**Kick-off: heavy six-axis robot arm for machine tending**

Plants with large presses and casting machines want one robot arm to lift parts out of the machine and set them down on any side of it. They run the arms themselves and pay for the repairs. We plan 1,500 a year. It is a mid-priced product: cost counts, but a standing line costs the customer more.

**Work**
- Payload 165 kg, its centre 334 mm beyond the tool face.
- Reach 3.5 m from the vertical axis to the wrist centre, over a full circle.
- The arm also goes on machine platforms without its stand. The wrist centre must then get 1.5 m below the mounting face, 2 m out.
- Main axes at least 85°/s, wrist axes at least 130°/s.
- Repeatability ±0.5 mm.
- Three shifts, about one cycle a minute, in coolant mist and chips: IP54.

**Fitting in**
- Tool face to ISO 9409-1-125-6-M10. Air and signals must reach the gripper in every pose.
- The floor stand puts the mounting face at 600 mm, level with the machines' platforms. Its foot may cover 1.1 x 1.0 m.
- Arm and stand together: 2,200 kg at most, for the plants' lifting gear.
- Our existing cabinet supplies 400 V. Average draw 2.5 kW.

**Safety and upkeep**
- ISO 10218-1. Mechanical stops on the three main axes must catch the loaded arm at full speed.
- Plant fitters must be able to take off any motor without parting a joint.

We have machining, gear cutting, grinding, sheet metal, welding, moulding, painting and assembly in house. Regular suppliers provide castings, forgings, extrusions, pressings, springs, drives, bearings and electronics.

## Design

**What 165 kg at 3.5 m asks**

The payload's centre lies 235 + 334 = 569 mm from the wrist centre, so J4 and J5 must hold 165 x 9.81 x 0.569 = 921 N m.

I put the shoulder 720 mm ahead of J1, the elbow 1,075 mm further and the wrist centre 1,690 mm along a forearm that lies 225 mm above the elbow. Stretched out, that is 720 + 1,075 + 1,705 = 3,500 mm. The payload alone then asks 165 x 9.81 x 2.27 = 3,670 N m of J3 and 5,410 N m of J2. With the arm's own weight I estimate 5,500 and 11,600 N m.

For the low work on a platform, the lower arm leans 113° forward from upright. J2 gets 140° forward.

**Choices that shape the arm**

| Question | Chosen | Alternative | Why it loses |
|---|---|---|---|
| J2's dead load | coil-spring balancer | larger drive | 11,600 / (251 x 0.8) = 58 N m at motor stall, against 40, and power to hold it |
| | | counterweight 0.6 m behind J2 | 6,700 / (9.81 x 0.6) = 1,140 kg; the total passes 2,200 kg |
| | | gas strut | loses pressure, and the fitters must refill it |
| Shoulder offset | 720 mm | 300 mm | links grow by 420 mm; payload and wrist add about 1,100 N m at J2 |
| Wrist motors | above the elbow | at the wrist | 27 kg at 1.7 m takes 450 N m of J3's 1,200 in reserve, and puts plugs in the coolant |
| J1 stop | swinging dog | fixed lug | post and buffers take a sector out of the circle |

**A balancer that pulls only when needed**

Two nested springs in a swinging housing pull on a pin 190 mm from J2. Near upright the pull has no lever. With the arm level it is about 36 kN on 184 mm, or 6.7 kN m, which leaves J2 11,600 - 6,700 = 4,900 N m. At 140° the force reaches 50 kN. The balancer lies behind the arm, so J2 leans back only 45°.

**Torque, axis by axis**

Main motors give 40 N m at stall and wrist motors 9 N m. I count 0.8 for losses, and 0.7 through the wrist gears.

| Axis | Holding load, N m | Motor gives | Reducer, rated / peak |
|---|---|---|---|
| J1 | none; inertia only | 6,370 | 4,900 / 12,250 |
| J2 | 4,900 level, about 6,400 at most; about 6,800 the other way, forearm folded back | 8,030 | 8,000 / 20,000 |
| J3 | 5,500 | 6,750 | 6,700 / 16,750 |
| J4 | 921 | 1,120 | 1,100 / 2,750 |
| J5 | 921 | 1,080 | 1,000 / 2,500 |
| J6 | 405, if the load sits 250 mm aside | 770 | 600 / 1,500 |

All six reducers are bought cycloidal units whose own angular-contact pairs serve as the joint bearings; J5 has one more bearing, on a sleeve held in the fork's other cheek. They take 2.5 times their rating when the arm speeds up. J2 is the slowest axis: 4,000 rpm x 6 / 251 = 95°/s.

**Three shafts through one forearm**

Spur gears in the elbow housing turn three concentric shafts at about 3,000 rpm. The inner one, 18 mm thick and 1,263 long, would whirl at about 1,400 rpm alone. Ball bearings near mid-length therefore tie each of the two inner shafts to the next one out, which lifts the whirling speed to about 5,100 rpm. Splines at both ends let the shafts float. In the wrist, mitre gears on shimmed cartridges carry J5 and J6 round the corner.

The forearm tube tapers from 156 mm outside and 116 inside at its root to 148 and 108 at the wrist. At rest its root sees about 4.5 kN m / 259 cm³ = 17 MPa. Speeding up at J3's peak puts up to 16.75 kN m or 65 MPa on it each cycle, and a stop up to 41 kN m or 158 MPa, against a yield of about 165 for A356-T6. Aluminium therefore needs a fatigue and strength sum before release, and perhaps a thicker wall. Iron would add 35 kg a metre.

**Stopping a runaway arm**

Folding steel tubes absorb the energy: 230 kN x 48 mm = 11 kJ at J1, 150 x 40 = 6.0 kJ at J2 and 220 x 15 = 3.3 kJ at J3. I estimate 10.7, 6.0 and 3.1 kJ to be caught. Reserves of 3, 0 and 6% are too thin for estimates: all three axes need stronger tubes, and their mounts and the aluminium forearm a new strength sum: J3's present tubes already stop it with 220 kN x 0.186 m = 41 kN m. On J1 a post on the base throws the dog over, so that the turret passes 180° both ways. Used tubes are replaced.

**How 1,500 a year are made**

| Pieces | Material | Process and what it asks |
|---|---|---|
| Base, turret, lower arm, balancer housing, elbow and tilting housings | ductile iron | sand cast round cores, then milled; draft, and room for cores |
| Forearm, wrist body, connector box | aluminium A356 | sand cast, milled; hardened washers under the forearm's screws |
| Pedestal, stop blocks | mild steel S235 | cut from plate; pedestal welded, then faced under the base's feet |
| Turret and arm covers, harness clamps | steel DC01 | laser cut, bent where needed |
| Stop dog | wear steel 450 HB | cut from plate, pivot bored |
| Spur gears | 16MnCr5 | turned, hobbed, case-hardened |
| J4 and J5 shafts | steel C45 | drawn tube with hobbed, hardened splines |
| J6 shaft, quills, pins, balancer rod | 42CrMo4 | bar, turned or hobbed, ground |
| Cable pipe, rod guide | structural steel S355 | turned from tube, seats ground |
| Cartridge sleeves, tool flange | steel C45 | turned |
| Balancer springs | spring steel | hot coiled, peened |
| Encoder caps, 9,000 a year | PC-ABS | injection moulded |

Sand patterns suit this volume. Die-casting tools for pieces a metre long would not pay. Motors, reducers, bearings, seals, mitre gears, buffers and plugs are bought.

**Lines through turning joints**

The cabinet's cables end at a panel on a closed box behind the base. Two trunks and an air line rise through a pipe in J1. The trunks lie free for 1.24 m between their sockets and a grommet on the turret, so half a turn twists them 145° a metre. A sleeve loops past J2 and J3. The valve terminal sits on the forearm, and the gripper's lines cross the wrist in a conduit held at both ends.

**Building and mending it**

1. Weld and anchor the pedestal, then bolt on the base.
2. Fit the J1 reducer, turret, J2 reducer and lower arm.
3. Add the elbow, the forearm with its nested shafts, then the bench-built wrist.
4. Close the balancer in a guarded press and hang it between the turret's cheeks. Jacking screws push its eye out to the crank pin.
5. Fit cables, grease the arm and set the zeros.

Each motor leaves with its gear after four screws and two plugs. Since the brake leaves with it, the arm must be propped first. A prop can't hold J2 down against the balancer, so J2 and J3 need bolt-on locks that hold both ways. Every reducer has a grease inlet and an outlet.

**Check against the brief**

| Target | Verdict |
|---|---|
| 165 kg at 334 mm | holding met by calculation: J5 keeps 79 N m for the hand's own weight, which asks about 33 kg x 9.81 x 0.09 m = 29; moving it awaits the friction shims and the forearm's strength sum |
| Reach 3.5 m, full circle | met: 3,500 mm, ±180° |
| 1.5 m below, 2 m out | met at J2 = 113° |
| 85 and 130°/s | met: 95 and 150°/s at the slowest |
| ±0.5 mm | to be tested; no encoder on the output side |
| One cycle a minute, three shifts | not yet met at the low work's 113°, otherwise to be tested: see the springs below |
| IP54, 2.5 kW average | to be tested |
| Tool face; air and signals | face met: six M10 on 125 mm, pilot 160, recess 80; supply in every pose not yet met, as the conduit must take up J4's ±360° and ends short of J6; it must run on to the gripper in a free loop, with J6 held to ±180° and J4 to -90° to 270°, half a turn either way from where the conduit's holders line up, which costs no attitude, and then be tested |
| 400 V, 600 mm high | met: 400 V motors with at most 350 V back EMF; faced pads at 600 mm |
| Foot 1.1 x 1.0 m | met: 930 x 880 mm |
| 2,200 kg | met: 1,920 kg estimated |
| Stops, ISO 10218-1 | not yet met: J2's buffers have no energy in reserve, J1's and J3's too little; the stronger ones are to be tested; the standard's demands on the stop circuit and on moving the arm without power must still be worked out with the cabinet |
| Motor changes | met once J2 and J3 have their locks |
| Mid-priced | not costed; suppliers' prices must be asked first |

Trade-offs, and what they leave open:
- I expect the springs to last millions of swings to 105°, at about 180 to 530 MPa, but only about 100,000 from upright to 140°; both figures need checking against the wire's fatigue limits. At a cycle a minute that is ten weeks, so steady deep work needs planned spring changes. The low work's 113° must last millions too, which takes less stressed springs and perhaps a larger housing. Off the arm they still hold over 10 kN, so plants swap whole balancers, with a rod nut and rod eye that only our press can undo. The front cap's screws hold up to 50 kN on the arm, and must take no plant tool.
- With the forearm folded over a leaning arm, the controller must limit J2 and J3 together.
- At their lowest preload, the screws of the J3 to J6 reducers need degreased faces to carry peak torque: on a greasy one, J6's case holds 8 x 20 kN x 0.1 x 0.083 m = 1,330 N m, against 1,500. J2's case passes by only 5%, with 14 x 87 kN x 0.1 x 0.172 m = 21,000 N m against 20,000. All these joints need diamond-coated friction shims, thin enough for the O-rings to seal.
- Spur gear flanks stay as hobbed after hardening, so noise must be measured.
- The turret's motor tower is a heavy spot that may hide a casting void. First castings get cut open there.

Not yet in the model that follows:
- Tubes, locks, shims, rod nut, rod eye, front cap screws and any thicker forearm wall: no release without them.
- Springs, gripper conduit and the narrower J4 and J6 limits: needed before series, but a first arm can be built to try them.

design.py (build123d, millimetres) builds the pieces and their assembly, and ends with product, the parts list, where each made piece names the folder of its shop programs. Part 1 of 5:

FILE: design.py
"""Six-axis shelf robot with a spring balancer, on its pedestal."""
import math
from collections import namedtuple
from functools import cache

from build123d import *


# ---------------------------------------------------------------- axes
PEDESTAL_H = 600
SHOULDER_X, SHOULDER_Z = 720, 600  # J2 from J1 and above the mounting face
ARM_L = 1075  # J2 to J3
FOREARM_Z, FOREARM_L = 225, 1690  # J3 to the forearm's axis, and along it to the wrist centre
FLANGE_X = 235  # wrist centre to the tool face
POSE = {"J1": -70.5, "J2": -15, "J3": -15, "J4": -90, "J5": -90, "J6": 0}  # from the zero holes
WRIST_ROLL = POSE["J4"] + 180  # at zero the J5 reducer is on the left
# J3 counts from square to the lower arm; with J2 the forearm's attitude spans 400 degrees.
# A shelf robot works below its base, and its balancer lies behind the arm: of the 185 degrees of J2, 140 are forward.
TRAVEL = {"J1": (-180, 180), "J2": (-45, 140), "J3": (-80, 135), "J4": (-360, 360), "J5": (-125, 125), "J6": (-360, 360)}
SPEED = {"J1": 110, "J2": 95, "J3": 110, "J4": 150, "J5": 150, "J6": 220}
PAYLOAD, PAYLOAD_OUT = 165, 334  # kg, and its centre beyond the tool face: 921 N m at J4 and J5

# ---------------------------------------------------------------- fits and features
SLIP, SPIGOT_PLAY, PILOT_PLAY, MILLED_PLAY, PRESS, BUSH_PLAY, DOWEL_GRIP = 0.04, 0.02, 0.1, 0.2, 0.08, 0.08, 0.04  # on the diameter
LEAD_IN, SMALLEST_BORE = 0.5, 14  # narrower holes are only drilled, and have no lead-in
RING_LEAD_IN, RING_LEAD_ANGLE = 1, 30  # where an O-ring slides into a bore
CONE_ANGLE = 30  # the long lead-in through a lip seal (ISO 6194) or into a spline
DRAFT, REAMING_STOCK = 1.5, 0.1
# Each of these pairs is first screwed together dry, and its dowel holes are reamed through both.
# They are then parted, the holes that slip over the dowels are eased by a second reamer, and the two are washed and stay a pair.
REAMED_TOGETHER = (("Base", "Pedestal top"), ("Stop block", "Turret"), ("Elbow stop block", "Elbow housing"), ("Forearm", "Elbow housing"))
BACKLASH, MITRE_BACKLASH, SPLINE_BACKLASH = 0.05, 0.16, 0.025  # off each tooth
PITCH = {3: 0.5, 4: 0.7, 5: 0.8, 6: 1, 8: 1.25, 10: 1.5, 12: 1.75, 16: 2, 20: 2.5}
CLEAR = {3: 3.2, 4: 4.5, 5: 5.5, 6: 6.6, 8: 9, 10: 11, 12: 13.5, 16: 17.5, 20: 24}
SCREW_HEAD = {3: (5.5, 2.5), 4: (7, 3), 5: (8.5, 4), 6: (10, 5), 8: (13, 6), 10: (16, 8), 12: (18, 10), 16: (24, 14), 20: (30, 17)}  # ISO 4762: head, key
WAYS = {"+X": (1, 0, 0), "-X": (-1, 0, 0), "+Y": (0, 1, 0), "-Y": (0, -1, 0), "+Z": (0, 0, 1), "-Z": (0, 0, -1)}

# Holes and seats open toward "way" in the face at "level"; spots are the two other coordinates, and "turn" swings all that about z.
Holes = namedtuple("Holes", "name way level spots d depth kind pitch turn", defaults=("through", None, 0))
Seat = namedtuple("Seat", "name way level spot d depth sealed", defaults=(False,))
# Cones (outside) and funnels (inside) are long lead-ins: the edge's z, and the diameter there.
Turned = namedtuple("Turned", "outside inside grooves taps keyseats keyways holes cones funnels splines undercuts socket teeth", defaults=((),) * 10 + (None, None))
Teeth = namedtuple("Teeth", "module count start end backlash", defaults=(BACKLASH,))
Key = namedtuple("Key", "width length sunk room")  # DIN 6885 A: depth in the shaft and in the hub
Sheet = namedtuple("Sheet", "t outline holes windows flanges drilled", defaults=((), (), (), ()))
Flange = namedtuple("Flange", "start end height outline holes", defaults=(None, ()))
CENTRE = (0, 0)
KEY_5, KEY_6 = Key(5, 18, 3, 2.3), Key(6, 16, 3.5, 2.8)


# Fits, each in the middle of its tolerance
def k5(d):
    """A ground shaft on which a bearing's inner ring is tight; the ring's own undersize is counted in."""
    return round(d + 0.0055 + 0.0013 * math.sqrt(d), 3)


def n5(d):
    """A wide ground shaft onto which a stock gear is shrunk lightly."""
    return round(d + 0.0036 * math.sqrt(d), 3)


def r6(d):
    """A ground shaft onto which a stock gear is shrunk."""
    return round(d + 0.007 * math.sqrt(d), 3)


def h7(d):
    """A bore into which a spigot or a bearing's outer ring slides."""
    return round(d + 0.0016 * math.sqrt(d), 3)


def m7(d):
    """A bore in which a bearing's outer ring is tight."""
    return round(d - 0.0016 * math.sqrt(d), 3)


def n6(d):
    """The bore of a gear that is shrunk onto a k5 shaft."""
    return round(d - 0.004 * math.sqrt(d), 3)


def milled(d):
    """A large pilot bore that centres no gear, with room for the mill's scatter."""
    return d + MILLED_PLAY


def polar(radius, angle, about=CENTRE):
    return (about[0] + radius * math.cos(math.radians(angle)), about[1] + radius * math.sin(math.radians(angle)))


def evenly(count, first=0.0):
    return tuple(first + 360 * k / count for k in range(count))


def ring(radius, angles, about=CENTRE):
    return tuple(polar(radius, angle, about) for angle in angles)


def corners(u, v, about=CENTRE):
    return tuple((about[0] + a * u, about[1] + b * v) for a, b in ((1, 1), (-1, 1), (-1, -1), (1, -1)))


def oblong(u0, u1, v0, v1, radius=0):
    return ((u0, v0, radius), (u1, v0, radius), (u1, v1, radius), (u0, v1, radius))


def square(half, about=CENTRE, radius=0):
    return oblong(about[0] - half, about[0] + half, about[1] - half, about[1] + half, radius)


def octagon(u, v, cut, radius=0):
    return tuple((a, b, radius)
                 for a, b in ((u, cut - v), (u, v - cut), (u - cut, v), (cut - u, v), (-u, v - cut), (-u, cut - v), (cut - u, -v), (u - cut, -v)))


def grease_ports(way, level, spots, depth):
    return Holes("grease ports", way, level, spots, 10, depth, "tapped through", 1)


def zero_hole(way, level, spot):
    """Both links of a joint have one; at the joint's zero they lie parallel, and the two pins of the mastering gauge drop in"""
    return Holes("zero hole", way, level, (spot,), 6, 8, "reamed")


def blank(teeth):
    """The turned step from which the teeth are cut."""
    return (teeth.module * (teeth.count + 2), teeth.start, teeth.end)


def socket_bore(teeth):
    """The bore in which a spline is broached."""
    return round(teeth.module * (teeth.count - 1.2), 1)


# ---------------------------------------------------------------- motors and reducers, insides
MAIN_PLUG, WRIST_PLUG, SIGNAL_PLUG = (40, 46, 78), (23, 26, 46), (17, 21, 40)  # M40, M23 and M17 round connectors: thread, across, long
PLUG_THREAD_L = 8
Motor = namedtuple("Motor", "square flange_t body_l length tail_d pilot_d bolt_r bolt shaft_d shoulder shaft_l key end_thread rotor_d journal_d "
                            "plug plug_spacing")
MAIN_MOTOR = Motor(174, 18, 220, 290, 124, 114.3, 100, 12, 35, 10, 62, Key(10, 40, 5, 3.3), 10, 90, 45, MAIN_PLUG, 44)
WRIST_MOTOR = Motor(118, 12, 180, 193, 116, 95, 70, 8, 20, 24, 65, Key(6, 32, 3.5, 2.8), 8, 58, 25, WRIST_PLUG, 28)
MOTOR_PILOT_L = 8
ORING_CORD, ORING_GROOVE, ORING_GROOVE_W, PILOT_RING_Z = 2.5, 2, 3.4, 3.7  # squeezed 20%, or 16% in a milled pilot
LIP_GRIP = 1.5  # a lip seal's free bore is so much under its shaft
CAP_D, CAP_CUP_D, CAP_H, CAP_WALL = 116, 95, 52, 2.5
CAP_SCREWS, CAP_SEAL_D = ring(53, (45, 225)), 89.5
BOARD_D, BOARD_T, BOARD_POST_H = 66, 1.6, 8
BOARD_SCREWS, BOARD_PLUG_AT = ring(27, (0, 180)), (0, -28)

# A reducer stands on its carrier's mounting face. Screws: (thread, circle radius, angles). Torque: rated, N m; it bears 2.5 times that for speeding up.
Reducer = namedtuple("Reducer", "ratio torque carrier_d carrier_l case_d case_from case_to race pilot_d input_d carrier_screws through case_screws flange")
IN_THREE_GROUPS = tuple(group + 13 * (k - 3.5) for group in evenly(3) for k in range(8))
J1_SCREW_ANGLES = tuple(side * angle for side in (1, -1) for angle in (52, 126, 138, 150)) + (20, 36, 68, 83, 98, 112)
J5_SCREW_ANGLES = tuple(42.5 + 25 * k for k in range(12))  # at 45 kN each in iron they hold 2800 N m on a greasy face (friction 0.1)
J6_SCREW_ANGLES = tuple(side * 20 * k for side in (1, -1) for k in range(1, 9))  # two groups of eight, clear of the tool face's holes
REDUCERS = {
    "J1": Reducer(37.34, 4900, 340, 97, 426, 5, 97, 14, 220, 140, (16, 135, evenly(12, 15)), True, (16, 238, J1_SCREW_ANGLES), (510, 54, 74)),
    "J2": Reducer(251, 8000, 290, 135, 380, 12, 140, 12, 0, 52, (16, 118, IN_THREE_GROUPS), False, (16, 172, evenly(14)), None),
    "J3": Reducer(211, 6700, 260, 137, 336, 12, 142, 10, 0, 52, (12, 108, IN_THREE_GROUPS), False, (12, 152, evenly(15)), None),
    "J4": Reducer(119, 1100, 160, 75, 216, 4, 85, 9, 100, 80, (10, 58, evenly(10)), True,
                  (10, 96, tuple(a + 20 * k for a in (60, 240) for k in range(4))), None),
    "J5": Reducer(57, 1000, 148, 61, 180, 5, 61, 8, 70, 30, (10, 52, J5_SCREW_ANGLES), True, (8, 98, evenly(10, 18)), (212, 29, 43)),
    "J6": Reducer(41, 600, 122, 58, 148, 3, 63, 6, 60, 30, (8, 49, J6_SCREW_ANGLES), False, (8, 83, evenly(8)), (184, 48, 63)),
}
REDUCER_PILOT_L, J4_PILOT_L = 4, 9
# The pilot centres a reducer, the screws' friction carries its torque, and a diamond pin on the screw circle clocks it. The pin's round half is
# pressed into the reducer; the other bears on two lands along the circle, so that its distance from the pilot may be 0.25 out.
REDUCER_DOWEL_D, REDUCER_DOWEL_IN, DIAMOND_LAND, DIAMOND_W = 12, 12, 2.4, 9
CASE_DOWELS = {"J1": ring(REDUCERS["J1"].case_screws[1], (-165,)), "J3": ring(REDUCERS["J3"].case_screws[1], (84,))}
J5_DOWEL = ring(REDUCERS["J5"].carrier_screws[1], (0,))
J6_DOWEL = ring(REDUCERS["J6"].carrier_screws[1], (180,))  # pressed into the tool flange instead, as no anvil can back this carrier
J1_CASE_WASHER, J3_CASE_WASHER, CASE_SPOT_FACE = (17, 30, 3), (13, 24, 2.5), 2  # ISO 7089, hardened: bore, outside, thickness
# Each O-ring lies between the grease and the screws, or around screws that go through the carrier: its bore, and on a case the height of its middle if it seals radially.
CARRIER_RINGS = {"J1": 305, "J2": 190, "J3": 180, "J4": 140, "J5": 122, "J6": 70}
CASE_RINGS = {"J1": (430, None), "J2": (305, None), "J3": (270, None), "J4": (168, 90), "J5": (176, 24), "J6": (120, None)}
GREASE_WAYS, GREASE_WAY_D = {"J1": (0, -140), "J4": (0, -61), "J5": (28, 0), "J6": CENTRE}, 8

# ---------------------------------------------------------------- overrun stops
# A buffer is a steel tube that folds once, at a steady force, and is then replaced. It stops its axis with the payload at full reach
# and speed, the arm's fall and the motor's rotor included. The drives' peak torques don't fold them.
# The strokes end with J2 at -57 and 152 and J3 at -85.6 and 140.6, before the lower arm meets the balancer or the forearm the turret.
Buffer = namedtuple("Buffer", "d length kilonewtons stroke")
J1_BUFFER, J2_BUFFER, J3_BUFFER = Buffer(40, 90, 230, 48), Buffer(32, 80, 150, 40), Buffer(34, 40, 220, 15)
BUFFER_STUD, BUFFER_STUD_L = 6, 9
OVERRUN = 1  # degrees beyond the travel
# On J2 and J3 a curved block carries a buffer at each end, and a lug on the arm meets it face to face. Dowels take the shear, 100 kN each.
Stop = namedtuple("Stop", "joint r lug_angle lug_spread screws dowels buffer")
J2_STOP = Stop("J2", 209, 90, 21, (-37.5, -22.5, -7.5, 7.5, 22.5, 37.5), (-45, -15, 15, 45), J2_BUFFER)
J3_STOP = Stop("J3", 184, -105, 21, (-22.5, -7.5, 7.5, 22.5), (-30, -15, 0, 15, 30), J3_BUFFER)
BLOCK_T, BLOCK_GRIP, BLOCK_INSIDE, BLOCK_OUTSIDE, BUFFER_OUT, LUG_GAP = 35, 20, 14, 22, 2, 3
STOP_DOWEL_D, STOP_DOWEL_L, STOP_DOWEL_IN = 12, 40, 19


def block_angle(stop):
    """Opposite the lug at the middle of the travel."""
    return stop.lug_angle + 180 - sum(TRAVEL[stop.joint]) / 2


def block_spread(stop):
    """From the middle of the block to the middle of a buffer."""
    low, high = TRAVEL[stop.joint]
    return 180 - (high - low) / 2 - OVERRUN - stop.lug_spread


def block_holes(stop):
    screws = ring(stop.r, stop.screws)
    return (Holes("counterbores", "+Z", BLOCK_T, screws, 20, BLOCK_T - BLOCK_GRIP, "flat"), Holes("screws", "+Z", BLOCK_GRIP, screws, CLEAR[12], BLOCK_GRIP),
            Holes("dowels", "+Z", BLOCK_T, ring(stop.r, stop.dowels), STOP_DOWEL_D, BLOCK_T, "reamed"),
            *(Holes("buffer", way, -side * stop.buffer.length / 2, ((stop.r + BUFFER_OUT, BLOCK_T / 2),), BUFFER_STUD, BUFFER_STUD_L + 2, "tapped",
                    turn=side * block_spread(stop)) for way, side in (("+Y", 1), ("-Y", -1))))


def block_fixing(stop, face, about, screws):
    """The threads and dowel holes under a block."""
    taps, dowels = (ring(stop.r, [block_angle(stop) + angle for angle in angles], about) for angles in (screws, stop.dowels))
    return (Holes("stop screws", "+Y", face, taps, 12, 18, "tapped"),
            Holes("stop dowels", "+Y", face, dowels, STOP_DOWEL_D - DOWEL_GRIP, STOP_DOWEL_IN + 1, "reamed"))


# On J1 a post on the base throws over a dog under the turret's nose, so that J1 passes 180 degrees both ways; the dog then meets a buffer.
POST_X, POST_HALF_L, POST_ROWS = 318, 27, ((188, 56), (264, 54), (296, 21), (325, 20))  # z, half width
DOG_X, DOG_TOP, DOG_T, DOG_L, DOG_SWING = 620, 325, 25, 340, 10
DOG_EAR_X, DOG_EAR_Y, DOG_EAR_R = 220, 50, 20
# The dog puts up to 132 kN on its pin: 140 MPa of bending, and 180 MPa on the iron at the mouth of its seat.
STOP_PIN_D, STOP_PIN_IN, STOP_PIN_HEAD, STOP_PIN_SCREW_Z, DOG_BOSS_D, DOG_HUB_R = 50, 75, 10, 36, 92, 52
DOG_SPRING_BORE, DOG_SPRING_D = 51, 100  # DIN 2093 C 100: it presses with 3 kN, and keeps the dog where it was left
DOG_SPRING_FREE, DOG_SPRING_FITTED, DOG_SPRING_T = 6.2, 5.7, 2.7
STOP_PIN = Turned(((64, -DOG_SPRING_FITTED - STOP_PIN_HEAD, -DOG_SPRING_FITTED), (STOP_PIN_D - SLIP, -DOG_SPRING_FITTED, DOG_T + STOP_PIN_IN)),
                  ((20, -DOG_SPRING_FITTED - STOP_PIN_HEAD, STOP_PIN_SCREW_Z), (CLEAR[12], STOP_PIN_SCREW_Z, DOG_T + STOP_PIN_IN)))
DOG_FLANK = ((-DOG_HUB_R, DOG_HUB_R, 50), (25, DOG_HUB_R, 50), (110, 28, 60), (DOG_EAR_X - 22, DOG_EAR_Y - 22, 15), (DOG_EAR_X, DOG_EAR_Y, DOG_EAR_R),
             (DOG_EAR_X + 22, DOG_EAR_Y - 22, 15), (DOG_L, 13, 12))
STOP_DOG = Sheet(DOG_T, tuple((u, side * v, radius) for side in (1, -1) for u, v, radius in DOG_FLANK[::side]), ((*CENTRE, STOP_PIN_D - 4),))
DOG_BORE = Seat("pivot", "+Z", DOG_T, CENTRE, STOP_PIN_D, DOG_T + 0.5)
DOG_REACH = polar(DOG_EAR_X, DOG_SWING)[1] + polar(DOG_EAR_Y - math.sqrt(2) * DOG_EAR_R, DOG_SWING)[0] + DOG_EAR_R
YOKE_X, YOKE_Y, YOKE_HALF_W, YOKE_LEG, YOKE_TOP = 416, DOG_REACH + J1_BUFFER.length, 36, 40, 398
J1_BUFFER_Z = DOG_TOP - DOG_T / 2
STOP_PIN_SEAT = Seat("stop pin", "-Z", DOG_TOP, (DOG_X, 0), STOP_PIN_D, STOP_PIN_IN)
STOP_PIN_TAP = Holes("stop pin screw", "-Z", DOG_TOP + STOP_PIN_IN, (STOP_PIN_SEAT.spot,), 12, 19, "tapped")

# ---------------------------------------------------------------- pedestal and base
PLATE_T, WALL_T = 25, 12
PEDESTAL_X, PEDESTAL_Y = 360, 370  # half widths over the walls
FOOT_H, SPOT_FACE = 38, 1
FOOT_SPOTS = corners(270, 205) + corners(212, 250)
FOOT_DOWELS, FOOT_DOWEL_D, FOOT_DOWEL_L = corners(262, 254)[::2], 16, 60
BASE_WASHER = (21, 37, 4)  # EN 14399-6, hardened: bore, outside, thickness
ANCHOR_SPOTS = tuple((side * 425, y) for side in (1, -1) for y in (-405, -243, -81, 81, 243, 405)) + corners(255, 405) + corners(85, 405)
PAD_T, PEDESTAL_PADS = PLATE_T - 1, tuple(zip(corners(152, 133), corners(316, 296)))  # faced after welding, under the base's four feet
PEDESTAL_HOLES = (Holes("drains", "+Z", PLATE_T, corners(120, 110), 8.5, PLATE_T), Holes("base screws", "+Z", PAD_T, FOOT_SPOTS, 20, PAD_T, "tapped through"),
                  Holes("base dowels", "+Z", PAD_T, FOOT_DOWELS, FOOT_DOWEL_D - DOWEL_GRIP, PAD_T, "reamed"))
FOOT_TOOLING_HOLES = Holes("tooling holes", "+Z", PLATE_T, corners(324, 200), 8.5, PLATE_T)  # inside the walls
PEDESTAL_FOOT = Sheet(PLATE_T, oblong(-465, 465, -440, 440, 15), tuple((*spot, CLEAR[20]) for spot in ANCHOR_SPOTS),
                      (oblong(-300, 300, -310, 310, 60),), drilled=(FOOT_TOOLING_HOLES,))
PEDESTAL_TOP = Sheet(PLATE_T, oblong(-PEDESTAL_X - 10, PEDESTAL_X + 10, -PEDESTAL_Y - 10, PEDESTAL_Y + 10, 5), drilled=PEDESTAL_HOLES)
PEDESTAL_SIDE = Sheet(WALL_T, oblong(-PEDESTAL_X, PEDESTAL_X, PLATE_T, PEDESTAL_H - PAD_T))
PEDESTAL_END = Sheet(WALL_T, oblong(WALL_T - PEDESTAL_Y, PEDESTAL_Y - WALL_T, PLATE_T, PEDESTAL_H - PAD_T))

BASE_X, BASE_Y, BASE_H, BASE_WALL, BASE_DECK = 310, 290, 208, 16, 168
BASE_SIDE_X, BASE_END_Y, BASE_SIDE_H = 167, 148, 165
BASE_BOX_X, BASE_REAR, BASE_BOX_H = 290, 355, 222
PANEL_Y, PANEL_Z, PANEL_HALF_H, TRUNK_WINDOW_Y = 234, 118, 54, 135
BASE_PAD = oblong(-PANEL_Y - 8, PANEL_Y + 8, FOOT_H, PANEL_Z + PANEL_HALF_H + 8)  # milled, for the connector box
AIR_AT, FUSE_AT, EARTH_STUD_AT = (-190, -30), (85, 36), (-150, 37)  # on the panel: across, and down from its middle
BASE_SEATS = (Seat("reducer pilot", "+Z", BASE_H, CENTRE, milled(REDUCERS["J1"].pilot_d), 6), Seat("pipe seat", "+Z", BASE_H - 6, CENTRE, 96, 36))
BASE_FOOT_HOLES = Holes("foot holes", "+Z", FOOT_H - SPOT_FACE, FOOT_SPOTS, CLEAR[20], FOOT_H - SPOT_FACE)
J1_OUTLET_Y, J1_OUTLET_Z = -248, 186
J1_OUTLET = grease_ports("-Y", J1_OUTLET_Y, ((0, J1_OUTLET_Z),), 10)
BASE_REDUCER_TAPS = Holes("reducer screws", "+Z", BASE_H, ring(*REDUCERS["J1"].carrier_screws[1:]), 16, 24, "tapped")
BASE_FORK_TAPS = Holes("transport brackets", "+Z", BASE_SIDE_H, corners(120, 258), 10, BASE_WALL, "tapped through")
BASE_BOX_TAPS = Holes("box screws", "+X", BASE_REAR, corners(PANEL_Y - 19, PANEL_HALF_H - 20, (0, PANEL_Z)), 6, BASE_WALL, "tapped through")
EARTH_TAP = Holes("earth screw", "+X", BASE_REAR, ((EARTH_STUD_AT[0], PANEL_Z),), 6, BASE_WALL, "tapped through")
BASE_HOLES = (Holes("spot faces", "+Z", FOOT_H, FOOT_SPOTS, BASE_WASHER[1] + 2, SPOT_FACE, "flat"), BASE_FOOT_HOLES, BASE_REDUCER_TAPS, BASE_FORK_TAPS,
              Holes("air line", "+X", BASE_REAR, ((AIR_AT[0], PANEL_Z - AIR_AT[1]),), 24, BASE_WALL),
              BASE_BOX_TAPS, EARTH_TAP, Holes("dowels", "+Z", FOOT_H, FOOT_DOWELS, FOOT_DOWEL_D, FOOT_H, "reamed"), zero_hole("+Y", 224, (0, 199)),
              Holes("grease way", "-Y", J1_OUTLET_Y, J1_OUTLET.spots, 9, GREASE_WAYS["J1"][1] - J1_OUTLET_Y + 4, "blind"), J1_OUTLET,
              Holes("grease way", "+Z", BASE_H, (GREASE_WAYS["J1"],), GREASE_WAY_D, BASE_H - J1_OUTLET_Z, "blind"),
              *(Holes("switch brackets", way, side * BASE_Y, ((-135, 80), (-135, 135)), 8, BASE_WALL + 4, "tapped through")
                for way, side in (("-Y", -1), ("+Y", 1))),
              *(Holes("cable guards", way, side * (BASE_Y + 6), ((320, 100), (320, 155)), 8, BASE_WALL + 4, "tapped through")
                for way, side in (("-Y", -1), ("+Y", 1))))
PIPE_BORE, PIPE_FOOT, PIPE_TOP = 84, BASE_DECK + 2, 383
CABLE_PIPE = Turned(((96 + PRESS, PIPE_FOOT, BASE_H - 6), (100, BASE_H - 6, PIPE_TOP)), ((PIPE_BORE, PIPE_FOOT, PIPE_TOP),),
                    cones=((PIPE_TOP, 94),))
SOCKET_AT, SOCKET_SCREWS, SOCKET_HALF = ((-102, 0), (42, 0)), corners(65, 16), 56  # size 24 B heavy-duty connector: screws 130 x 32, cut-out 112 x 35
BATTERY_AT, BATTERY_SCREWS = (168, 0), ((-47, 0), (47, 0))
# The terminals lie in a closed box: the panel shuts it on a gasket, and each line leaves through a grommet in its floor
BOX_DEPTH, BOX_WALL, BOX_FLOOR, BOX_RIM, BOX_RIM_T, PANEL_T = 78, 6, 7, 13, 11, 3
PANEL_GASKET_T, PANEL_GASKET_FITTED, GROMMET_WALL, GROMMET_LIP, GROMMET_SQUEEZE = 2, 1.6, 3, 3, 0.5
PANEL_DEPTH, BOX_LAND = BOX_DEPTH + PANEL_GASKET_FITTED + PANEL_T, BOX_FLOOR - SPOT_FACE
PANEL_EDGE = oblong(-PANEL_Y - BOX_RIM, PANEL_Y + BOX_RIM, -PANEL_HALF_H - BOX_RIM, PANEL_HALF_H + BOX_RIM, 7)
BOX_MOUTH = oblong(BOX_WALL - PANEL_Y, PANEL_Y - BOX_WALL, BOX_WALL - PANEL_HALF_H, PANEL_HALF_H - BOX_WALL, 6)
BOX_RIM_TAPS = Holes("panel screws", "+Z", BOX_DEPTH, tuple(spot for k in (1, 3, 5) for spot in corners(k * (PANEL_Y + 6) / 5, PANEL_HALF_H + 6)), 6,
                     BOX_RIM_T, "tapped through")
BOX_SCREW_HOLES, BOX_EARTH_HOLE = (Holes(taps.name, "+Z", BOX_LAND, tuple((y, z - PANEL_Z) for y, z in taps.spots), CLEAR[6], BOX_LAND)
                                   for taps in (BASE_BOX_TAPS, EARTH_TAP))
TRUNKS = ((14, 0, 34), (-19, 0, 26), (-6, 24, 8))  # the two trunks and the air line, side by side: u, v, diameter
BOX_LINE_HOLES = tuple(Holes("grommet", "+Z", BOX_LAND, ((u, -v),), d + 2 * GROMMET_WALL, BOX_LAND) for (u, v), (*_, d) in zip((*SOCKET_AT, AIR_AT), TRUNKS))
BOX_SPOT_FACES = tuple(Holes("spot faces", "+Z", BOX_FLOOR, holes.spots, d, SPOT_FACE, "flat")
                       for holes, d in ((BOX_SCREW_HOLES, 14), (BOX_EARTH_HOLE, 40), *((hole, hole.d + 2 * GROMMET_LIP + 2) for hole in BOX_LINE_HOLES)))
BOX_HOLES = (*BOX_SPOT_FACES, *BOX_LINE_HOLES, BOX_SCREW_HOLES, BOX_EARTH_HOLE, BOX_RIM_TAPS)
PANEL_GASKET = Sheet(PANEL_GASKET_T, PANEL_EDGE, tuple((*spot, CLEAR[6]) for spot in BOX_RIM_TAPS.spots), (BOX_MOUTH,))
CONNECTOR_PANEL = Sheet(
    PANEL_T, PANEL_EDGE,
    (*PANEL_GASKET.holes, *((at[0] + u, v, CLEAR[4]) for at in SOCKET_AT for u, v in SOCKET_SCREWS),
     *((BATTERY_AT[0] + u, v, CLEAR[4]) for u, v in BATTERY_SCREWS), (*AIR_AT, 16.5), (*FUSE_AT, 12.5), (*EARTH_STUD_AT, CLEAR[6])),
    (*(oblong(at[0] - SOCKET_HALF, at[0] + SOCKET_HALF, -17.5, 17.5, 2) for at in SOCKET_AT),
     oblong(BATTERY_AT[0] - 38.5, BATTERY_AT[0] + 38.5, -38.5, 38.5, 2)))

# ---------------------------------------------------------------- turret: x forward, y to the left, z from the mounting face
SHOULDER = (SHOULDER_X, SHOULDER_Z)
PIVOT, BALANCER_Y = (-190, 738), 200
TURRET_R, TURRET_BOTTOM, TURRET_FLANGE_TOP, DECK_UNDER, DECK_TOP = 272, 260, 304, 350, 368
TRAY_REAR, TRAY_FRONT, TRAY_BOTTOM, TRAY_WALL = -245, 322, 340, 20
TRAY_FLOOR = DECK_TOP - TRAY_BOTTOM  # with the ribs under it, it holds the left cheek to 1 mm under the balancer's pull
FLANGE_RIBS = (28, 44, 60, 75.5, 90.5, 105, 119)  # between the screws
CHEEK_OUT, CHEEK_IN, CHEEK_T, PIVOT_BOSS_D = 250, 200, 22, 126  # from the balancer's middle plane
LEFT_FACE = BALANCER_Y + CHEEK_OUT
TURRET_TOP = 852
NOSE_Y, SHOULDER_D, SHOULDER_FACE = -150, 456, 50  # right side
J2_OUTPUT_Y = 108
J2_CASE_Y = J2_OUTPUT_Y - REDUCERS["J2"].case_to
J2_MOTOR_Y = J2_CASE_Y - 28
J1_TEETH, J1_PINION_TEETH = Teeth(2.5, 112, 311, 339), Teeth(2.5, 21, 88, 121)
J1_MOTOR_AT, J1_MOTOR_Z = (0, -J1_TEETH.module * (J1_TEETH.count + J1_PINION_TEETH.count) / 2), 430
HARNESS_D, HARNESS_WINDOW = 52, ((125, 380, 48), (230, 485, 48), (160, 555, 48), (55, 450, 48))
CLAMP_H, CLAMP_SCREW_X = 50, 36  # a clamp stands on its legs and squeezes the bundle by a tenth
TURRET_PADS = ((88, 551, 25, 10), (-136, 551, 25, 10), (31, 467, 20, 6), (-222, 467, 20, 6))  # x, z, half spacing, thread
TURRET_FORK_PADS = ((288, 356), (-194, 356))
PAD_H = 5
TURRET_SEATS = (
    Seat("J1 case pilot", "-Z", TURRET_BOTTOM, CENTRE, h7(REDUCERS["J1"].flange[0]), 22),
    Seat("centre gear bearing", "-Z", DECK_UNDER, CENTRE, h7(176), 15),
    Seat("bearing relief", "-Z", DECK_UNDER + 15, CENTRE, 168, 3), Seat("pipe seal", "-Z", DECK_TOP, CENTRE, 120, 12),
    Seat("pipe way", "-Z", DECK_TOP + 12, CENTRE, 106, 8),
    Seat("J1 motor pilot", "+Z", J1_MOTOR_Z, J1_MOTOR_AT, h7(MAIN_MOTOR.pilot_d), 10, sealed=True),
    Seat("J2 case pilot", "+Y", SHOULDER_FACE, SHOULDER, h7(REDUCERS["J2"].case_d), SHOULDER_FACE - J2_CASE_Y),
    Seat("J2 motor face", "-Y", J2_MOTOR_Y - 3, SHOULDER, 376, 3),
    Seat("J2 motor pilot", "-Y", J2_MOTOR_Y, SHOULDER, h7(MAIN_MOTOR.pilot_d), 29, sealed=True),
    *(seat for way, side in (("+Y", 1), ("-Y", -1)) for seat in (
        Seat("pivot pin", way, BALANCER_Y + side * (CHEEK_OUT + 3), PIVOT, h7(80), 47),
        Seat("pivot way", way, BALANCER_Y + side * (CHEEK_IN + 6), PIVOT, 70, 7))))
TURRET_FLANGE_HOLES = Holes("J1 case screws", "-Z", TURRET_BOTTOM + 22, ring(*REDUCERS["J1"].case_screws[1:]), CLEAR[16], 20)
TURRET_SPOT_FACES = Holes("spot faces", "+Z", TURRET_FLANGE_TOP, TURRET_FLANGE_HOLES.spots, J1_CASE_WASHER[1] + 2, CASE_SPOT_FACE, "flat")
TURRET_KEY_WAYS = Holes("key ways", "+Z", DECK_TOP, tuple(spot for spot in TURRET_FLANGE_HOLES.spots if spot[1] > 0), TURRET_SPOT_FACES.d + 1, TRAY_FLOOR + 10)
TURRET_CASE_HOLES = Holes("J2 case screws", "-Y", J2_MOTOR_Y, ring(*REDUCERS["J2"].case_screws[1:], SHOULDER), CLEAR[16], 28)
J1_MOTOR_TAPS = Holes("J1 motor screws", "+Z", J1_MOTOR_Z, ring(MAIN_MOTOR.bolt_r, evenly(4, 45), J1_MOTOR_AT), 12, 16, "tapped")
J2_MOTOR_TAPS = Holes("J2 motor screws", "-Y", J2_MOTOR_Y, ring(MAIN_MOTOR.bolt_r, evenly(4, 45), SHOULDER), 12, 16, "tapped")
PIVOT_CAP_SPOTS = ring(50, evenly(4, 45))
PIVOT_CAP_TAPS = tuple(Holes("pivot cap screws", way, BALANCER_Y + side * (CHEEK_OUT + 3), ring(50, evenly(4, 45), PIVOT), 6, 14, "tapped")
                       for way, side in (("+Y", 1), ("-Y", -1)))
J2_STOP_FIXING = block_fixing(J2_STOP, SHOULDER_FACE, SHOULDER, J2_STOP.screws)
GRIP_X, GRIP_Y, GRIP_H, GRIP_T, GRIP_SCREWS = -40, 350, 54, 4, ((-40, 32), (40, 32))  # an angle on the tray's floor
GRIP_TAPS = Holes("grip plate screws", "+Z", DECK_TOP, tuple((GRIP_X + out, GRIP_Y + u) for u, out in GRIP_SCREWS), 6, 10, "tapped")
GROMMET_WINDOW = square(38, radius=30)  # its flats take the cables' twist
GRIP_EDGE = ((-52, 2 * GRIP_T - GRIP_H), (52, 2 * GRIP_T - GRIP_H), (52, 52, 20), (-52, 52, 20))
GRIP_PLATE = Sheet(GRIP_T, GRIP_EDGE, windows=(GROMMET_WINDOW,), flanges=(Flange(*GRIP_EDGE[:2], 44),),
                   drilled=(Holes("screws", "-Y", -GRIP_H, GRIP_SCREWS, CLEAR[6], GRIP_T),))
TURRET_COVER_TAPS = Holes("cover screws", "+Y", LEFT_FACE + HARNESS_D + 4, ((212, 592), (168, 550), (246, 486)), 8, 16, "tapped")
TURRET_DRAINS = Holes("drains", "+Z", DECK_TOP, ((-200, 300), (-90, 370), (280, 370), (280, 90)), 8.5, TRAY_FLOOR + 10)
TURRET_TIE_TAPS = Holes("harness ties", "+Y", 0, tuple((160 + 50 * k, 690) for k in range(6)), 10, CHEEK_T + 3, "tapped through")
TURRET_PORTS = (grease_ports("+Z", DECK_TOP, ((-140, -90), (-140, 100)), DECK_TOP - DECK_UNDER),
                grease_ports("-Y", J2_MOTOR_Y, ring(125, (-90,), SHOULDER), 28))
TURRET_HOLES = (
    TURRET_FLANGE_HOLES, TURRET_CASE_HOLES, J1_MOTOR_TAPS, J2_MOTOR_TAPS, *PIVOT_CAP_TAPS, *J2_STOP_FIXING, GRIP_TAPS, TURRET_COVER_TAPS, TURRET_DRAINS,
    TURRET_TIE_TAPS, *TURRET_PORTS, STOP_PIN_TAP, TURRET_SPOT_FACES, TURRET_KEY_WAYS,
    Holes("J1 case dowel", "-Z", TURRET_FLANGE_HOLES.level, CASE_DOWELS["J1"], REDUCER_DOWEL_D, TURRET_FLANGE_TOP - TURRET_FLANGE_HOLES.level, "reamed"),
    *(Holes("buffer", way, side * (YOKE_Y + YOKE_LEG), ((YOKE_X, J1_BUFFER_Z),), BUFFER_STUD, YOKE_LEG, "tapped through") for way, side in (("+Y", 1), ("-Y", -1))),
    zero_hole("-Y", -TURRET_R, (0, TURRET_BOTTOM + 12)), zero_hole("+X", SHOULDER_X + SHOULDER_D / 2, (10, SHOULDER_Z)),
    *(Holes("equipment pads", "+Y", LEFT_FACE + PAD_H, ((x, z - half), (x, z + half)), thread, 12, "tapped") for x, z, half, thread in TURRET_PADS),
    Holes("fork brackets", "+Y", LEFT_FACE + PAD_H, tuple((x + 28 * k, z) for x, z in TURRET_FORK_PADS for k in (-1, 0, 1)), 10, 14, "tapped"))
CENTRE_GEAR_HOLES = Holes("sleeve screws", "+Z", 326, ring(61, evenly(6)), CLEAR[8], 12)
CENTRE_GEAR = Turned((blank(J1_TEETH), (158, J1_TEETH.end, DECK_UNDER + 2), (k5(150), DECK_UNDER + 2, DECK_UNDER + 15)),
                     ((140, J1_TEETH.start, 314), (104, 314, 326), (138, 326, DECK_UNDER + 15)), holes=(CENTRE_GEAR_HOLES,), teeth=J1_TEETH)
INPUT_SCREW_Z = 109  # from a main motor's flange to the head of the screw that holds its gear
MAIN_SOCKET = ((MAIN_MOTOR.shaft_d, MAIN_MOTOR.shoulder, 64), (CLEAR[10], 64, INPUT_SCREW_Z))
KEYWAY_RELIEF = (42.5, 57, 62)  # the slotting tool runs out in it
MAIN_KEYWAY = ((MAIN_MOTOR.key, MAIN_MOTOR.shaft_d, MAIN_MOTOR.shoulder, KEYWAY_RELIEF[1]),)
J1_PINION = Turned(((52, MAIN_MOTOR.shoulder, 70), (44, 70, J1_PINION_TEETH.start), blank(J1_PINION_TEETH)),
                   (*MAIN_SOCKET, (18, INPUT_SCREW_Z, J1_PINION_TEETH.end)), keyways=MAIN_KEYWAY, undercuts=(KEYWAY_RELIEF,), teeth=J1_PINION_TEETH)
TURRET_CLAMP_AT, TURRET_CLAMP_TILT = (307, 616), -45
TURRET_CLAMP_SPOTS = ring(CLAMP_SCREW_X, (TURRET_CLAMP_TILT, TURRET_CLAMP_TILT + 180), TURRET_CLAMP_AT)
TURRET_TIES_AT, TIE_DEPTHS, TIE_HALF_W = ((137, 450), (227, 544)), (109, HARNESS_D + 5), 34
TURRET_TIE_SPOTS = tuple(spot for at in TURRET_TIES_AT for spot in ring(TIE_HALF_W, evenly(2, TURRET_CLAMP_TILT), at))
TURRET_COVER = Sheet(3, ((372, 588, 4), (278, 682, 4), (58, 462, 8), (58, 410, 8), (82, 386, 8), (170, 386, 8)),
                     (*((*spot, CLEAR[8]) for spot in TURRET_COVER_TAPS.spots), *((*spot, CLEAR[6]) for spot in TURRET_CLAMP_SPOTS),
                      *((*spot, 6) for spot in TURRET_TIE_SPOTS),
                      *((222 + 12 * k, 585 - 12 * k, 5) for k in range(1, 5))))
HARNESS_CLAMP = Sheet(3, oblong(-48, 48, -27, 27), ((-CLAMP_SCREW_X, 0, CLEAR[6]), (CLAMP_SCREW_X, 0, CLEAR[6])),
                      flanges=(Flange((48, -27), (48, 27), CLAMP_H), Flange((-48, 27), (-48, -27), CLAMP_H)))

# ---------------------------------------------------------------- lower arm: z from J2 to J3, y as on the turret
ELBOW = (0, ARM_L)
CRANK = polar(190, 169)  # the balancer's pin
ARM_PARTING, ARM_WALL, ARM_FACE, CHANNEL_Y = 200, 14, 280, 236
# z, rear at the parting, rear at the outer face, front, inner face, outer face
ARM_ROWS = ((40, -228, -222, 184, 104, ARM_FACE), (120, -198, -192, 180, 103, ARM_FACE), (200, -138, -132, 184, 101, ARM_FACE),
            (280, -72, -62, 198, 93, ARM_FACE),
            (360, -50, -34, 209, 85, ARM_FACE), (460, -47, -24, 213, 81, ARM_FACE), (570, -35, -18, 213, 86, ARM_FACE),
            (680, -36, -10, 211, 107, 279),
            (780, -60, -8, 205, 142, 268), (860, -88, -28, 198, 174, 250), (940, -120, -85, 186, 180, 237), (1020, -146, -135, 171, 181, 232),
            (1085, -155, -148, 158, 181, 230))
ARM_CHANNEL = ((-20, 125), (157, 125), (186, 360, 200), (188, 680, 200), (168, 915, 10), (10, 915, 10), (18, 760, 200), (-8, 360, 200))
HUB_D, HUB_IN, HUB_OUT, HUB_FLOOR, HUB_POCKET_D = 390, 100, 165, 150, 320
DRUM_D, DRUM_IN, DRUM_OUT, J3_OUTPUT_Y = 330, 178, 242, 186
J3_OUTPUT_TURN = 10
RELIEF_D, RELIEF = 170, 6  # the cast middle of each milled face
CLEVIS_GAP, CRANK_BOSS_D = 56, 104
SPACER_PAD_D, SPACER_PAD_Y = 45, BALANCER_Y - CLEVIS_GAP / 2 + 2  # on the inner ear; the spacer is faced to suit it
ARM_CLAMPS_AT = ((78, 278), (98, 828))
STRIPS_AT = tuple((x + side * 44, z) for x, z in ((86, 345), (104, 765)) for side in (-1, 1))  # they pinch the hems of the bundle's sleeve
STRIP_Y, STRIP_SCREWS = 262, ((0, -21), (0, 0), (0, 21))
SLEEVE_STRIP = Sheet(2, oblong(-8, 8, -29, 29, 3), tuple((*spot, CLEAR[6]) for spot in STRIP_SCREWS))
STRIP_TAPS = Holes("strip screws", "+Y", STRIP_Y, tuple((x, z + v) for x, z in STRIPS_AT for _, v in STRIP_SCREWS), 6, 12, "tapped")
ARM_COVER_AT, ARM_COVER_Y = (84, 502), 288
ARM_RIB_BOSSES = ((203, 648), (203, 394), (-6, 648), (-12, 394))
ARM_SEATS = (Seat("J2 output pilot", "-Y", HUB_IN, CENTRE, milled(REDUCERS["J2"].carrier_d), J2_OUTPUT_Y - HUB_IN),
             Seat("J3 output pilot", "-Y", DRUM_IN, ELBOW, milled(REDUCERS["J3"].carrier_d), J3_OUTPUT_Y - DRUM_IN),
             Seat("crank pin, outer ear", "+Y", ARM_FACE + 3, CRANK, 48, 57), Seat("crank pin, inner ear", "-Y", HUB_IN, CRANK, 40, 76))
ARM_J2_HOLES = Holes("J2 output screws", "+Y", HUB_FLOOR, ring(*REDUCERS["J2"].carrier_screws[1:]), CLEAR[16], HUB_FLOOR - J2_OUTPUT_Y)
ARM_J3_HOLES = Holes("J3 output screws", "+Y", DRUM_OUT - 13,
                     ring(REDUCERS["J3"].carrier_screws[1], [a + J3_OUTPUT_TURN for a in IN_THREE_GROUPS], ELBOW), CLEAR[12],
                     DRUM_OUT - 13 - J3_OUTPUT_Y)
ARM_COUNTERBORES = (Holes("counterbores", "+Y", DRUM_OUT, ARM_J3_HOLES.spots, 20, 13, "flat"),
                    Holes("spot faces", "+Y", HUB_FLOOR + 3, ARM_J2_HOLES.spots, 28, 3, "flat"))
ARM_CLAMP_TAPS = tuple(Holes("clamp screws", "+Y", CHANNEL_Y, ring(CLAMP_SCREW_X, (0, 180), at), 6, 16, "tapped through") for at in ARM_CLAMPS_AT)
ARM_COVER_TAPS = Holes("cover screws", "+Y", ARM_COVER_Y, corners(64, 102, ARM_COVER_AT), 6, 14, "tapped")
CRANK_PIN_TAPS = Holes("crank pin screws", "+Y", ARM_FACE + 3, ring(34, evenly(3), CRANK), 6, 14, "tapped")
ARM_PORTS = (grease_ports("+Y", DRUM_OUT - 8, ring(60, (93,), ELBOW), DRUM_OUT - 8 - J3_OUTPUT_Y - RELIEF),
             grease_ports("+Y", HUB_FLOOR - RELIEF, ring(60, (90,)), HUB_FLOOR - J2_OUTPUT_Y - 2 * RELIEF))
ARM_WINDOWS = ((88, 370), (88, 630))
ARM_TIE_HOLES = Holes("harness ties", "+Y", CHANNEL_Y, tuple((x + side * 30, z) for x, z in ARM_WINDOWS for side in (-1, 1)), 8, ARM_WALL + 2)
ARM_HOLES = (ARM_TIE_HOLES, ARM_J2_HOLES, ARM_J3_HOLES, *ARM_COUNTERBORES, *ARM_CLAMP_TAPS, ARM_COVER_TAPS, CRANK_PIN_TAPS, *ARM_PORTS, STRIP_TAPS,
             zero_hole("+X", HUB_D / 2 - 1, (HUB_IN + 30, 0)), zero_hole("+Z", ARM_L + DRUM_D / 2, (0, ARM_PARTING)),
             Holes("equipment bosses", "+Y", ARM_FACE + PAD_H, (*ARM_RIB_BOSSES, (-115, 180)), 10, 14, "tapped"),
             Holes("equipment boss", "+Y", 250, ((-8, 889),), 10, 14, "tapped"),
             Holes("equipment pad", "-X", -53, ((ARM_PARTING, 397), (ARM_PARTING, 431)), 6, 8, "tapped"))
ARM_COVER = Sheet(2, oblong(-82, 82, -127, 127, 12), tuple((*spot, CLEAR[6]) for spot in corners(64, 102)))

# ---------------------------------------------------------------- balancer: x from its pivot toward the crank
CAN_D, CAN_WALL, CAN_REAR, CAN_JOINT, CAN_FRONT, CAN_END_T, CAN_SPIGOT_D = 372, 12, -402, 510, 600, 20, 326
CAN_PILOT_D, TRUNNION_Y, TRUNNION_D, PIVOT_FLOAT = 332, 196, 140, 0.2
CAN_NOSE_R = 45  # the lower arm passes over it when it leans back
ROD_D, ROD_THREAD, ROD_PITCH, ROD_THREAD_L, GUIDE_D = 45, 30, 2, 40, 70
EYE_D, EYE_W, EYE_SHANK_D, EYE_SHANK_L = 110, 44, 50, 105
PIVOT_BEARING_W = 28
CRANK_ON_TURRET = polar(math.hypot(*CRANK), math.degrees(math.atan2(CRANK[1], CRANK[0])) - POSE["J2"], SHOULDER)
EYE_X = math.dist(PIVOT, CRANK_ON_TURRET)
BALANCER_TILT = math.degrees(math.atan2(PIVOT[1] - CRANK_ON_TURRET[1], CRANK_ON_TURRET[0] - PIVOT[0]))

ROD_L = 860  # between its shoulders
SEAT_X = EYE_X - EYE_SHANK_L - ROD_L
# Hot-coiled and peened, 105 N/mm together: 14 to 50 kN, 635 MPa at the end of J2's travel, and 6.7 kN m at J2 with the arm level.
Spring = namedtuple("Spring", "wire outer coils free fitted")
OUTER_SPRING = Spring(35, 314, 10, 960, CAN_FRONT - CAN_END_T - SEAT_X + 20)
INNER_SPRING = Spring(26, 236, 13.5, 970, CAN_FRONT - CAN_END_T - SEAT_X + 10)
LIFT_BOSSES, LIFT_BOSS_Z = ((-175, 70), (435, 70)), 204
CAN_SEATS = (Seat("front cap spigot", "+X", CAN_JOINT, CENTRE, milled(CAN_PILOT_D), 8),
             *(seat for way, side in (("+Y", 1), ("-Y", -1)) for seat in (
                 Seat("pivot bearing", way, side * TRUNNION_Y, CENTRE, m7(80), PIVOT_BEARING_W),
                 Seat("pin way", way, side * (TRUNNION_Y - PIVOT_BEARING_W), CENTRE, 66, 12))))
CAN_SCREW_R, CAN_SCREW_ANGLES = 175, evenly(8, 22.5)
CAN_TAPS = Holes("front cap screws", "+X", CAN_JOINT, ring(CAN_SCREW_R, CAN_SCREW_ANGLES), 10, 24, "tapped")
CAN_COVER_TAPS = Holes("rear cover screws", "-X", CAN_REAR, ring(74, (0, 180)), 6, CAN_END_T, "tapped through")
# Four jacking screws push the seat, and with it the eye, out to the crank pin; they come out before the rear cover goes on.
CAN_JACK_TAPS = Holes("jacking screws", "-X", CAN_REAR, ring(76, (60, 120, 240, 300)), 12, CAN_END_T, "tapped through")
CAN_HOLES = (CAN_TAPS, CAN_COVER_TAPS, CAN_JACK_TAPS, Holes("eye bolts", "+Z", LIFT_BOSS_Z, LIFT_BOSSES, 12, 18, "tapped"))
GUIDE_L, GUIDE_SEAT_L, GUIDE_BORE, GUIDE_PLATE_T, BUSH_D, BUSH_L, WIPER_L = 400, 62, 50, 6, 55, 50, 7
GUIDE_BOSS_X = CAN_FRONT + 2 - GUIDE_SEAT_L
FRONT_CAP_SEATS = (Seat("guide bore", "-X", GUIDE_BOSS_X, CENTRE, GUIDE_D, GUIDE_SEAT_L + 0.5),)
FRONT_CAP_SCREW_HOLES = Holes("cap screws", "+X", CAN_JOINT + 45, CAN_TAPS.spots, CLEAR[10], 45)
FRONT_CAP_VENTS = Holes("air holes", "+X", CAN_FRONT, ring(68, evenly(4)), 6, CAN_END_T)
GUIDE_TAPS = Holes("guide screws", "+X", CAN_FRONT + 2, ring(46, evenly(4, 45)), 8, 16, "tapped")
FRONT_CAP_HOLES = (FRONT_CAP_SCREW_HOLES, FRONT_CAP_VENTS, GUIDE_TAPS)
CAP_POCKET_W = 20  # the screws' heads lie in pockets that open outward
REAR_COVER_D, REAR_COVER_T = 184, 6
# The guide holds a self-lubricating bush at each end; the seat's weight and the eye's side load put 2 MPa on them at most.
ROD_GUIDE = Turned(((GUIDE_D + 4, -GUIDE_L, -GUIDE_SEAT_L), (GUIDE_D + PRESS, -GUIDE_SEAT_L, 0)),
                   ((BUSH_D, -GUIDE_L, BUSH_L - GUIDE_L), (GUIDE_BORE, BUSH_L - GUIDE_L, -BUSH_L - WIPER_L), (BUSH_D, -BUSH_L - WIPER_L, 0)))
BALANCER_ROD = Turned(((ROD_THREAD, -70, 0), (ROD_D, 0, ROD_L), (ROD_THREAD, ROD_L, ROD_L + ROD_THREAD_L)),
                      grooves=((27, -35, -30), (27, ROD_L, ROD_L + 5)))
SPRING_SEAT_T = 38
SPRING_SEAT_BORE = Seat("rod", "+Z", 0, CENTRE, ROD_THREAD + 0.2, SPRING_SEAT_T + 0.5)
SPRING_SEAT_VENTS = Holes("air holes", "+Z", 0, ring(68, evenly(4)), 8, 24)
EYE_SEATS = (Seat("bearing", "+Y", EYE_W / 2, CENTRE, h7(80), (EYE_W + PIVOT_BEARING_W) / 2), Seat("pin way", "+Y", -PIVOT_BEARING_W / 2, CENTRE, 70, 10))
EYE_GROOVE_D, EYE_GROOVE_W = 83.5, 2.65  # DIN 472, 80 x 2.5
EYE_SPACER = Turned(((48, SPACER_PAD_Y, BALANCER_Y - PIVOT_BEARING_W / 2),), ((40.2, SPACER_PAD_Y, BALANCER_Y - PIVOT_BEARING_W / 2),))
EYE_TAP = Holes("rod thread", "-X", -EYE_SHANK_L, (CENTRE,), ROD_THREAD, ROD_THREAD_L + 3, "tapped", ROD_PITCH)
EYE_LOCK_TAP = Holes("lock screw", "+Z", EYE_SHANK_D / 2, ((22 - EYE_SHANK_L, 0),), 8, 11, "tapped through")
# The bearings sit in the housing. Each pin slides through its cheek into one, and the cap keeps it on the floor of its seat;
# its 26 kN put 60 MPa on the iron. The thread takes a puller.
PIVOT_CAP_SPIGOT = 6
PIVOT_PIN = Turned(((40 - SPIGOT_PLAY, TRUNNION_Y - PIVOT_BEARING_W - 2, TRUNNION_Y + PIVOT_FLOAT), (48, TRUNNION_Y + PIVOT_FLOAT, CHEEK_IN + 6),
                    (80 - SPIGOT_PLAY, CHEEK_IN + 6, CHEEK_OUT + 3 - PIVOT_CAP_SPIGOT - 0.1)), taps=((16, "+Z", 20),),
                   cones=((TRUNNION_Y - PIVOT_BEARING_W - 2, 37),))
PIVOT_CAP_HOLES = Holes("screws", "+Z", 3, PIVOT_CAP_SPOTS, CLEAR[6], 3)
PIVOT_CAP = Turned(((80 - PILOT_PLAY, -PIVOT_CAP_SPIGOT, 0), (118, 0, 9)),
                   holes=(PIVOT_CAP_HOLES, Holes("counterbores", "+Z", 9, PIVOT_CAP_SPOTS, 11, 6, "flat")))
CRANK_JOURNAL = (BALANCER_Y - PIVOT_BEARING_W / 2, BALANCER_Y + PIVOT_BEARING_W / 2 + 0.1)
CRANK_PIN = Turned(((40 - SLIP, 118, CRANK_JOURNAL[0]), (k5(40), *CRANK_JOURNAL), (48 - SLIP, CRANK_JOURNAL[1], ARM_FACE + 3),
                    (84, ARM_FACE + 3, ARM_FACE + 9)), cones=((118, 34),),
                   taps=((10, "+Z", 16),), holes=(Holes("screws", "+Z", ARM_FACE + 9, ring(34, evenly(3)), CLEAR[6], 6),))

# ---------------------------------------------------------------- elbow housing and forearm: x along the forearm from J3
AXIS = (0, FOREARM_Z)
ELBOW_FLANGE_D, ELBOW_FACE, ELBOW_BACK, J3_MOTOR_Y = 396, 138, 22, 14
J3_CASE_Y = J3_OUTPUT_Y - REDUCERS["J3"].case_to
GEARBOX_REAR, GEARBOX_FRONT, GEARBOX_Y, GEARBOX_TOP, GEARBOX_BOTTOM, GEARBOX_END_T = 120, 260, 140, 341, 88, 20
WRIST_GEAR_COUNT, WRIST_PINION_COUNT, WRIST_MODULE = 54, 36, 2
MOTOR_ANGLE = {"J4": 233, "J5": 148, "J6": 32}
MOTOR_R = WRIST_MODULE * (WRIST_GEAR_COUNT + WRIST_PINION_COUNT) / 2
MOTOR_PAD, J3_MOTOR_PAD = 55, 85  # half widths
WRIST_MOTORS_AT = ring(MOTOR_R, MOTOR_ANGLE.values(), AXIS)
FOREARM_SPIGOT_D, FOREARM_FLANGE, FOREARM_FLANGE_T = 150, 114, 20
FOREARM_SCREWS = corners(96, 60) + corners(60, 96)
FOREARM_DOWELS, FOREARM_RING = ring(102, (16, 164)), 165
FOREARM_DOWEL_D, FOREARM_DOWEL_L, FOREARM_DOWEL_IN = 8, 28, 12  # pressed into blind holes
ELBOW_RIB_X, ELBOW_RIB_T = 176, 24
ELBOW_CLAMP_AT, ELBOW_CLAMP_TILT = (215, 272), -60
ELBOW_SEATS = (
    Seat("J3 case pilot", "+Y", ELBOW_FACE, CENTRE, h7(REDUCERS["J3"].case_d), ELBOW_FACE - J3_CASE_Y),
    Seat("J3 motor pilot", "-Y", J3_MOTOR_Y, CENTRE, h7(MAIN_MOTOR.pilot_d), J3_CASE_Y - J3_MOTOR_Y + 1, sealed=True),
    *(Seat("wrist motor pilot", "-X", GEARBOX_REAR, spot, h7(WRIST_MOTOR.pilot_d), GEARBOX_END_T + 1, sealed=True) for spot in WRIST_MOTORS_AT),
    Seat("forearm pilot", "+X", GEARBOX_FRONT, AXIS, h7(FOREARM_SPIGOT_D), GEARBOX_END_T + 1),
    Seat("J6 gear bearing", "+X", 140, AXIS, h7(32), 10), Seat("bearing relief", "+X", 130, AXIS, 25, 2))
ELBOW_CASE_HOLES = Holes("J3 case screws", "+Y", J3_CASE_Y, ring(*REDUCERS["J3"].case_screws[1:]), CLEAR[12], J3_CASE_Y - ELBOW_BACK - CASE_SPOT_FACE)
ELBOW_SPOT_FACES = Holes("spot faces", "-Y", ELBOW_BACK, ELBOW_CASE_HOLES.spots, J3_CASE_WASHER[1] + 2, CASE_SPOT_FACE, "flat")
J3_DOWEL_HOLE = Holes("J3 case dowel", "+Y", J3_CASE_Y, CASE_DOWELS["J3"], REDUCER_DOWEL_D, J3_CASE_Y - ELBOW_BACK, "reamed")
J3_MOTOR_TAPS = Holes("J3 motor screws", "-Y", J3_MOTOR_Y, ring(MAIN_MOTOR.bolt_r, evenly(4, 45)), 12, 16, "tapped")
WRIST_MOTOR_TAPS = Holes("wrist motor screws", "-X", GEARBOX_REAR,
                         tuple(p for spot in WRIST_MOTORS_AT for p in ring(WRIST_MOTOR.bolt_r, evenly(4, 45), spot)), 8, 10, "tapped")
FOREARM_TAPS = Holes("forearm screws", "+X", GEARBOX_FRONT, tuple((y, z + FOREARM_Z) for y, z in FOREARM_SCREWS), 12, 21, "tapped")
ELBOW_DOWEL_HOLES = Holes("dowels", "+X", GEARBOX_FRONT, tuple((y, z + FOREARM_Z) for y, z in FOREARM_DOWELS), FOREARM_DOWEL_D - DOWEL_GRIP,
                          FOREARM_DOWEL_IN, "reamed blind")
ELBOW_TOOLING_HOLES = Holes("tooling holes", "-X", ELBOW_RIB_X, ((-45, 77), (5, 45)), 8, ELBOW_RIB_T)
ELBOW_CLAMP_TAPS = Holes("clamp screws", "+Y", GEARBOX_Y, ring(CLAMP_SCREW_X, (ELBOW_CLAMP_TILT, ELBOW_CLAMP_TILT + 180), ELBOW_CLAMP_AT), 6, 12,
                         "tapped")
ELBOW_PORTS = (grease_ports("-Y", -GEARBOX_Y, ((190, 295), (190, 225)), 13),
               grease_ports("-Y", ELBOW_BACK, ring(112, (-90,)), J3_CASE_Y - ELBOW_BACK))
J3_STOP_FIXING = block_fixing(J3_STOP, ELBOW_FACE, CENTRE, evenly(24, 7.5))  # further blocks can be screwed on to shorten the travel
ELBOW_HOLES = (ELBOW_CASE_HOLES, J3_MOTOR_TAPS, WRIST_MOTOR_TAPS, FOREARM_TAPS, ELBOW_DOWEL_HOLES, ELBOW_CLAMP_TAPS, *ELBOW_PORTS, *J3_STOP_FIXING,
               ELBOW_SPOT_FACES, J3_DOWEL_HOLE, ELBOW_TOOLING_HOLES, zero_hole("+Z", ELBOW_FLANGE_D / 2, (0, ELBOW_FACE - 14)))
TUBE_D, TUBE_WALL, WRIST_DRUM_D, J4_CARRIER_X, FOREARM_END = 148, 20, 250, 1365, 1402
FOREARM_WASHER, J4_CASE_WASHER = (13, 24, 2.5), (10.5, 20, 2)  # ISO 7089, hardened, where a head bears on aluminium
RAIL_Z, RAIL_BOSSES = 84, ((420, 0), (760, 0), (1105, 0), (1225, 0))
J4_HUB_X, J5_HUB_X = 311, 262  # the second bearing of each of these gears
FOREARM_SEATS = (
    Seat("J4 gear bearing", "-X", GEARBOX_FRONT - 6, CENTRE, 100, FOREARM_FLANGE_T + 6), Seat("J4 hub bearing", "-X", J4_HUB_X - 5, CENTRE, 95, 15),
    Seat("J4 seal", "+X", FOREARM_END, CENTRE, 236, 10),
    Seat("J4 reducer", "+X", FOREARM_END - 10, CENTRE, 222, FOREARM_END - 10 - J4_CARRIER_X),
    Seat("J4 carrier pilot and input seal", "+X", J4_CARRIER_X, CENTRE, REDUCERS["J4"].pilot_d, 15))
J4_CARRIER_TAPS = Holes("J4 carrier screws", "+X", J4_CARRIER_X, ring(*REDUCERS["J4"].carrier_screws[1:]), 10, 29, "tapped")
RAIL_TAPS = Holes("rail screws", "+Z", RAIL_Z, RAIL_BOSSES, 8, 14, "tapped")
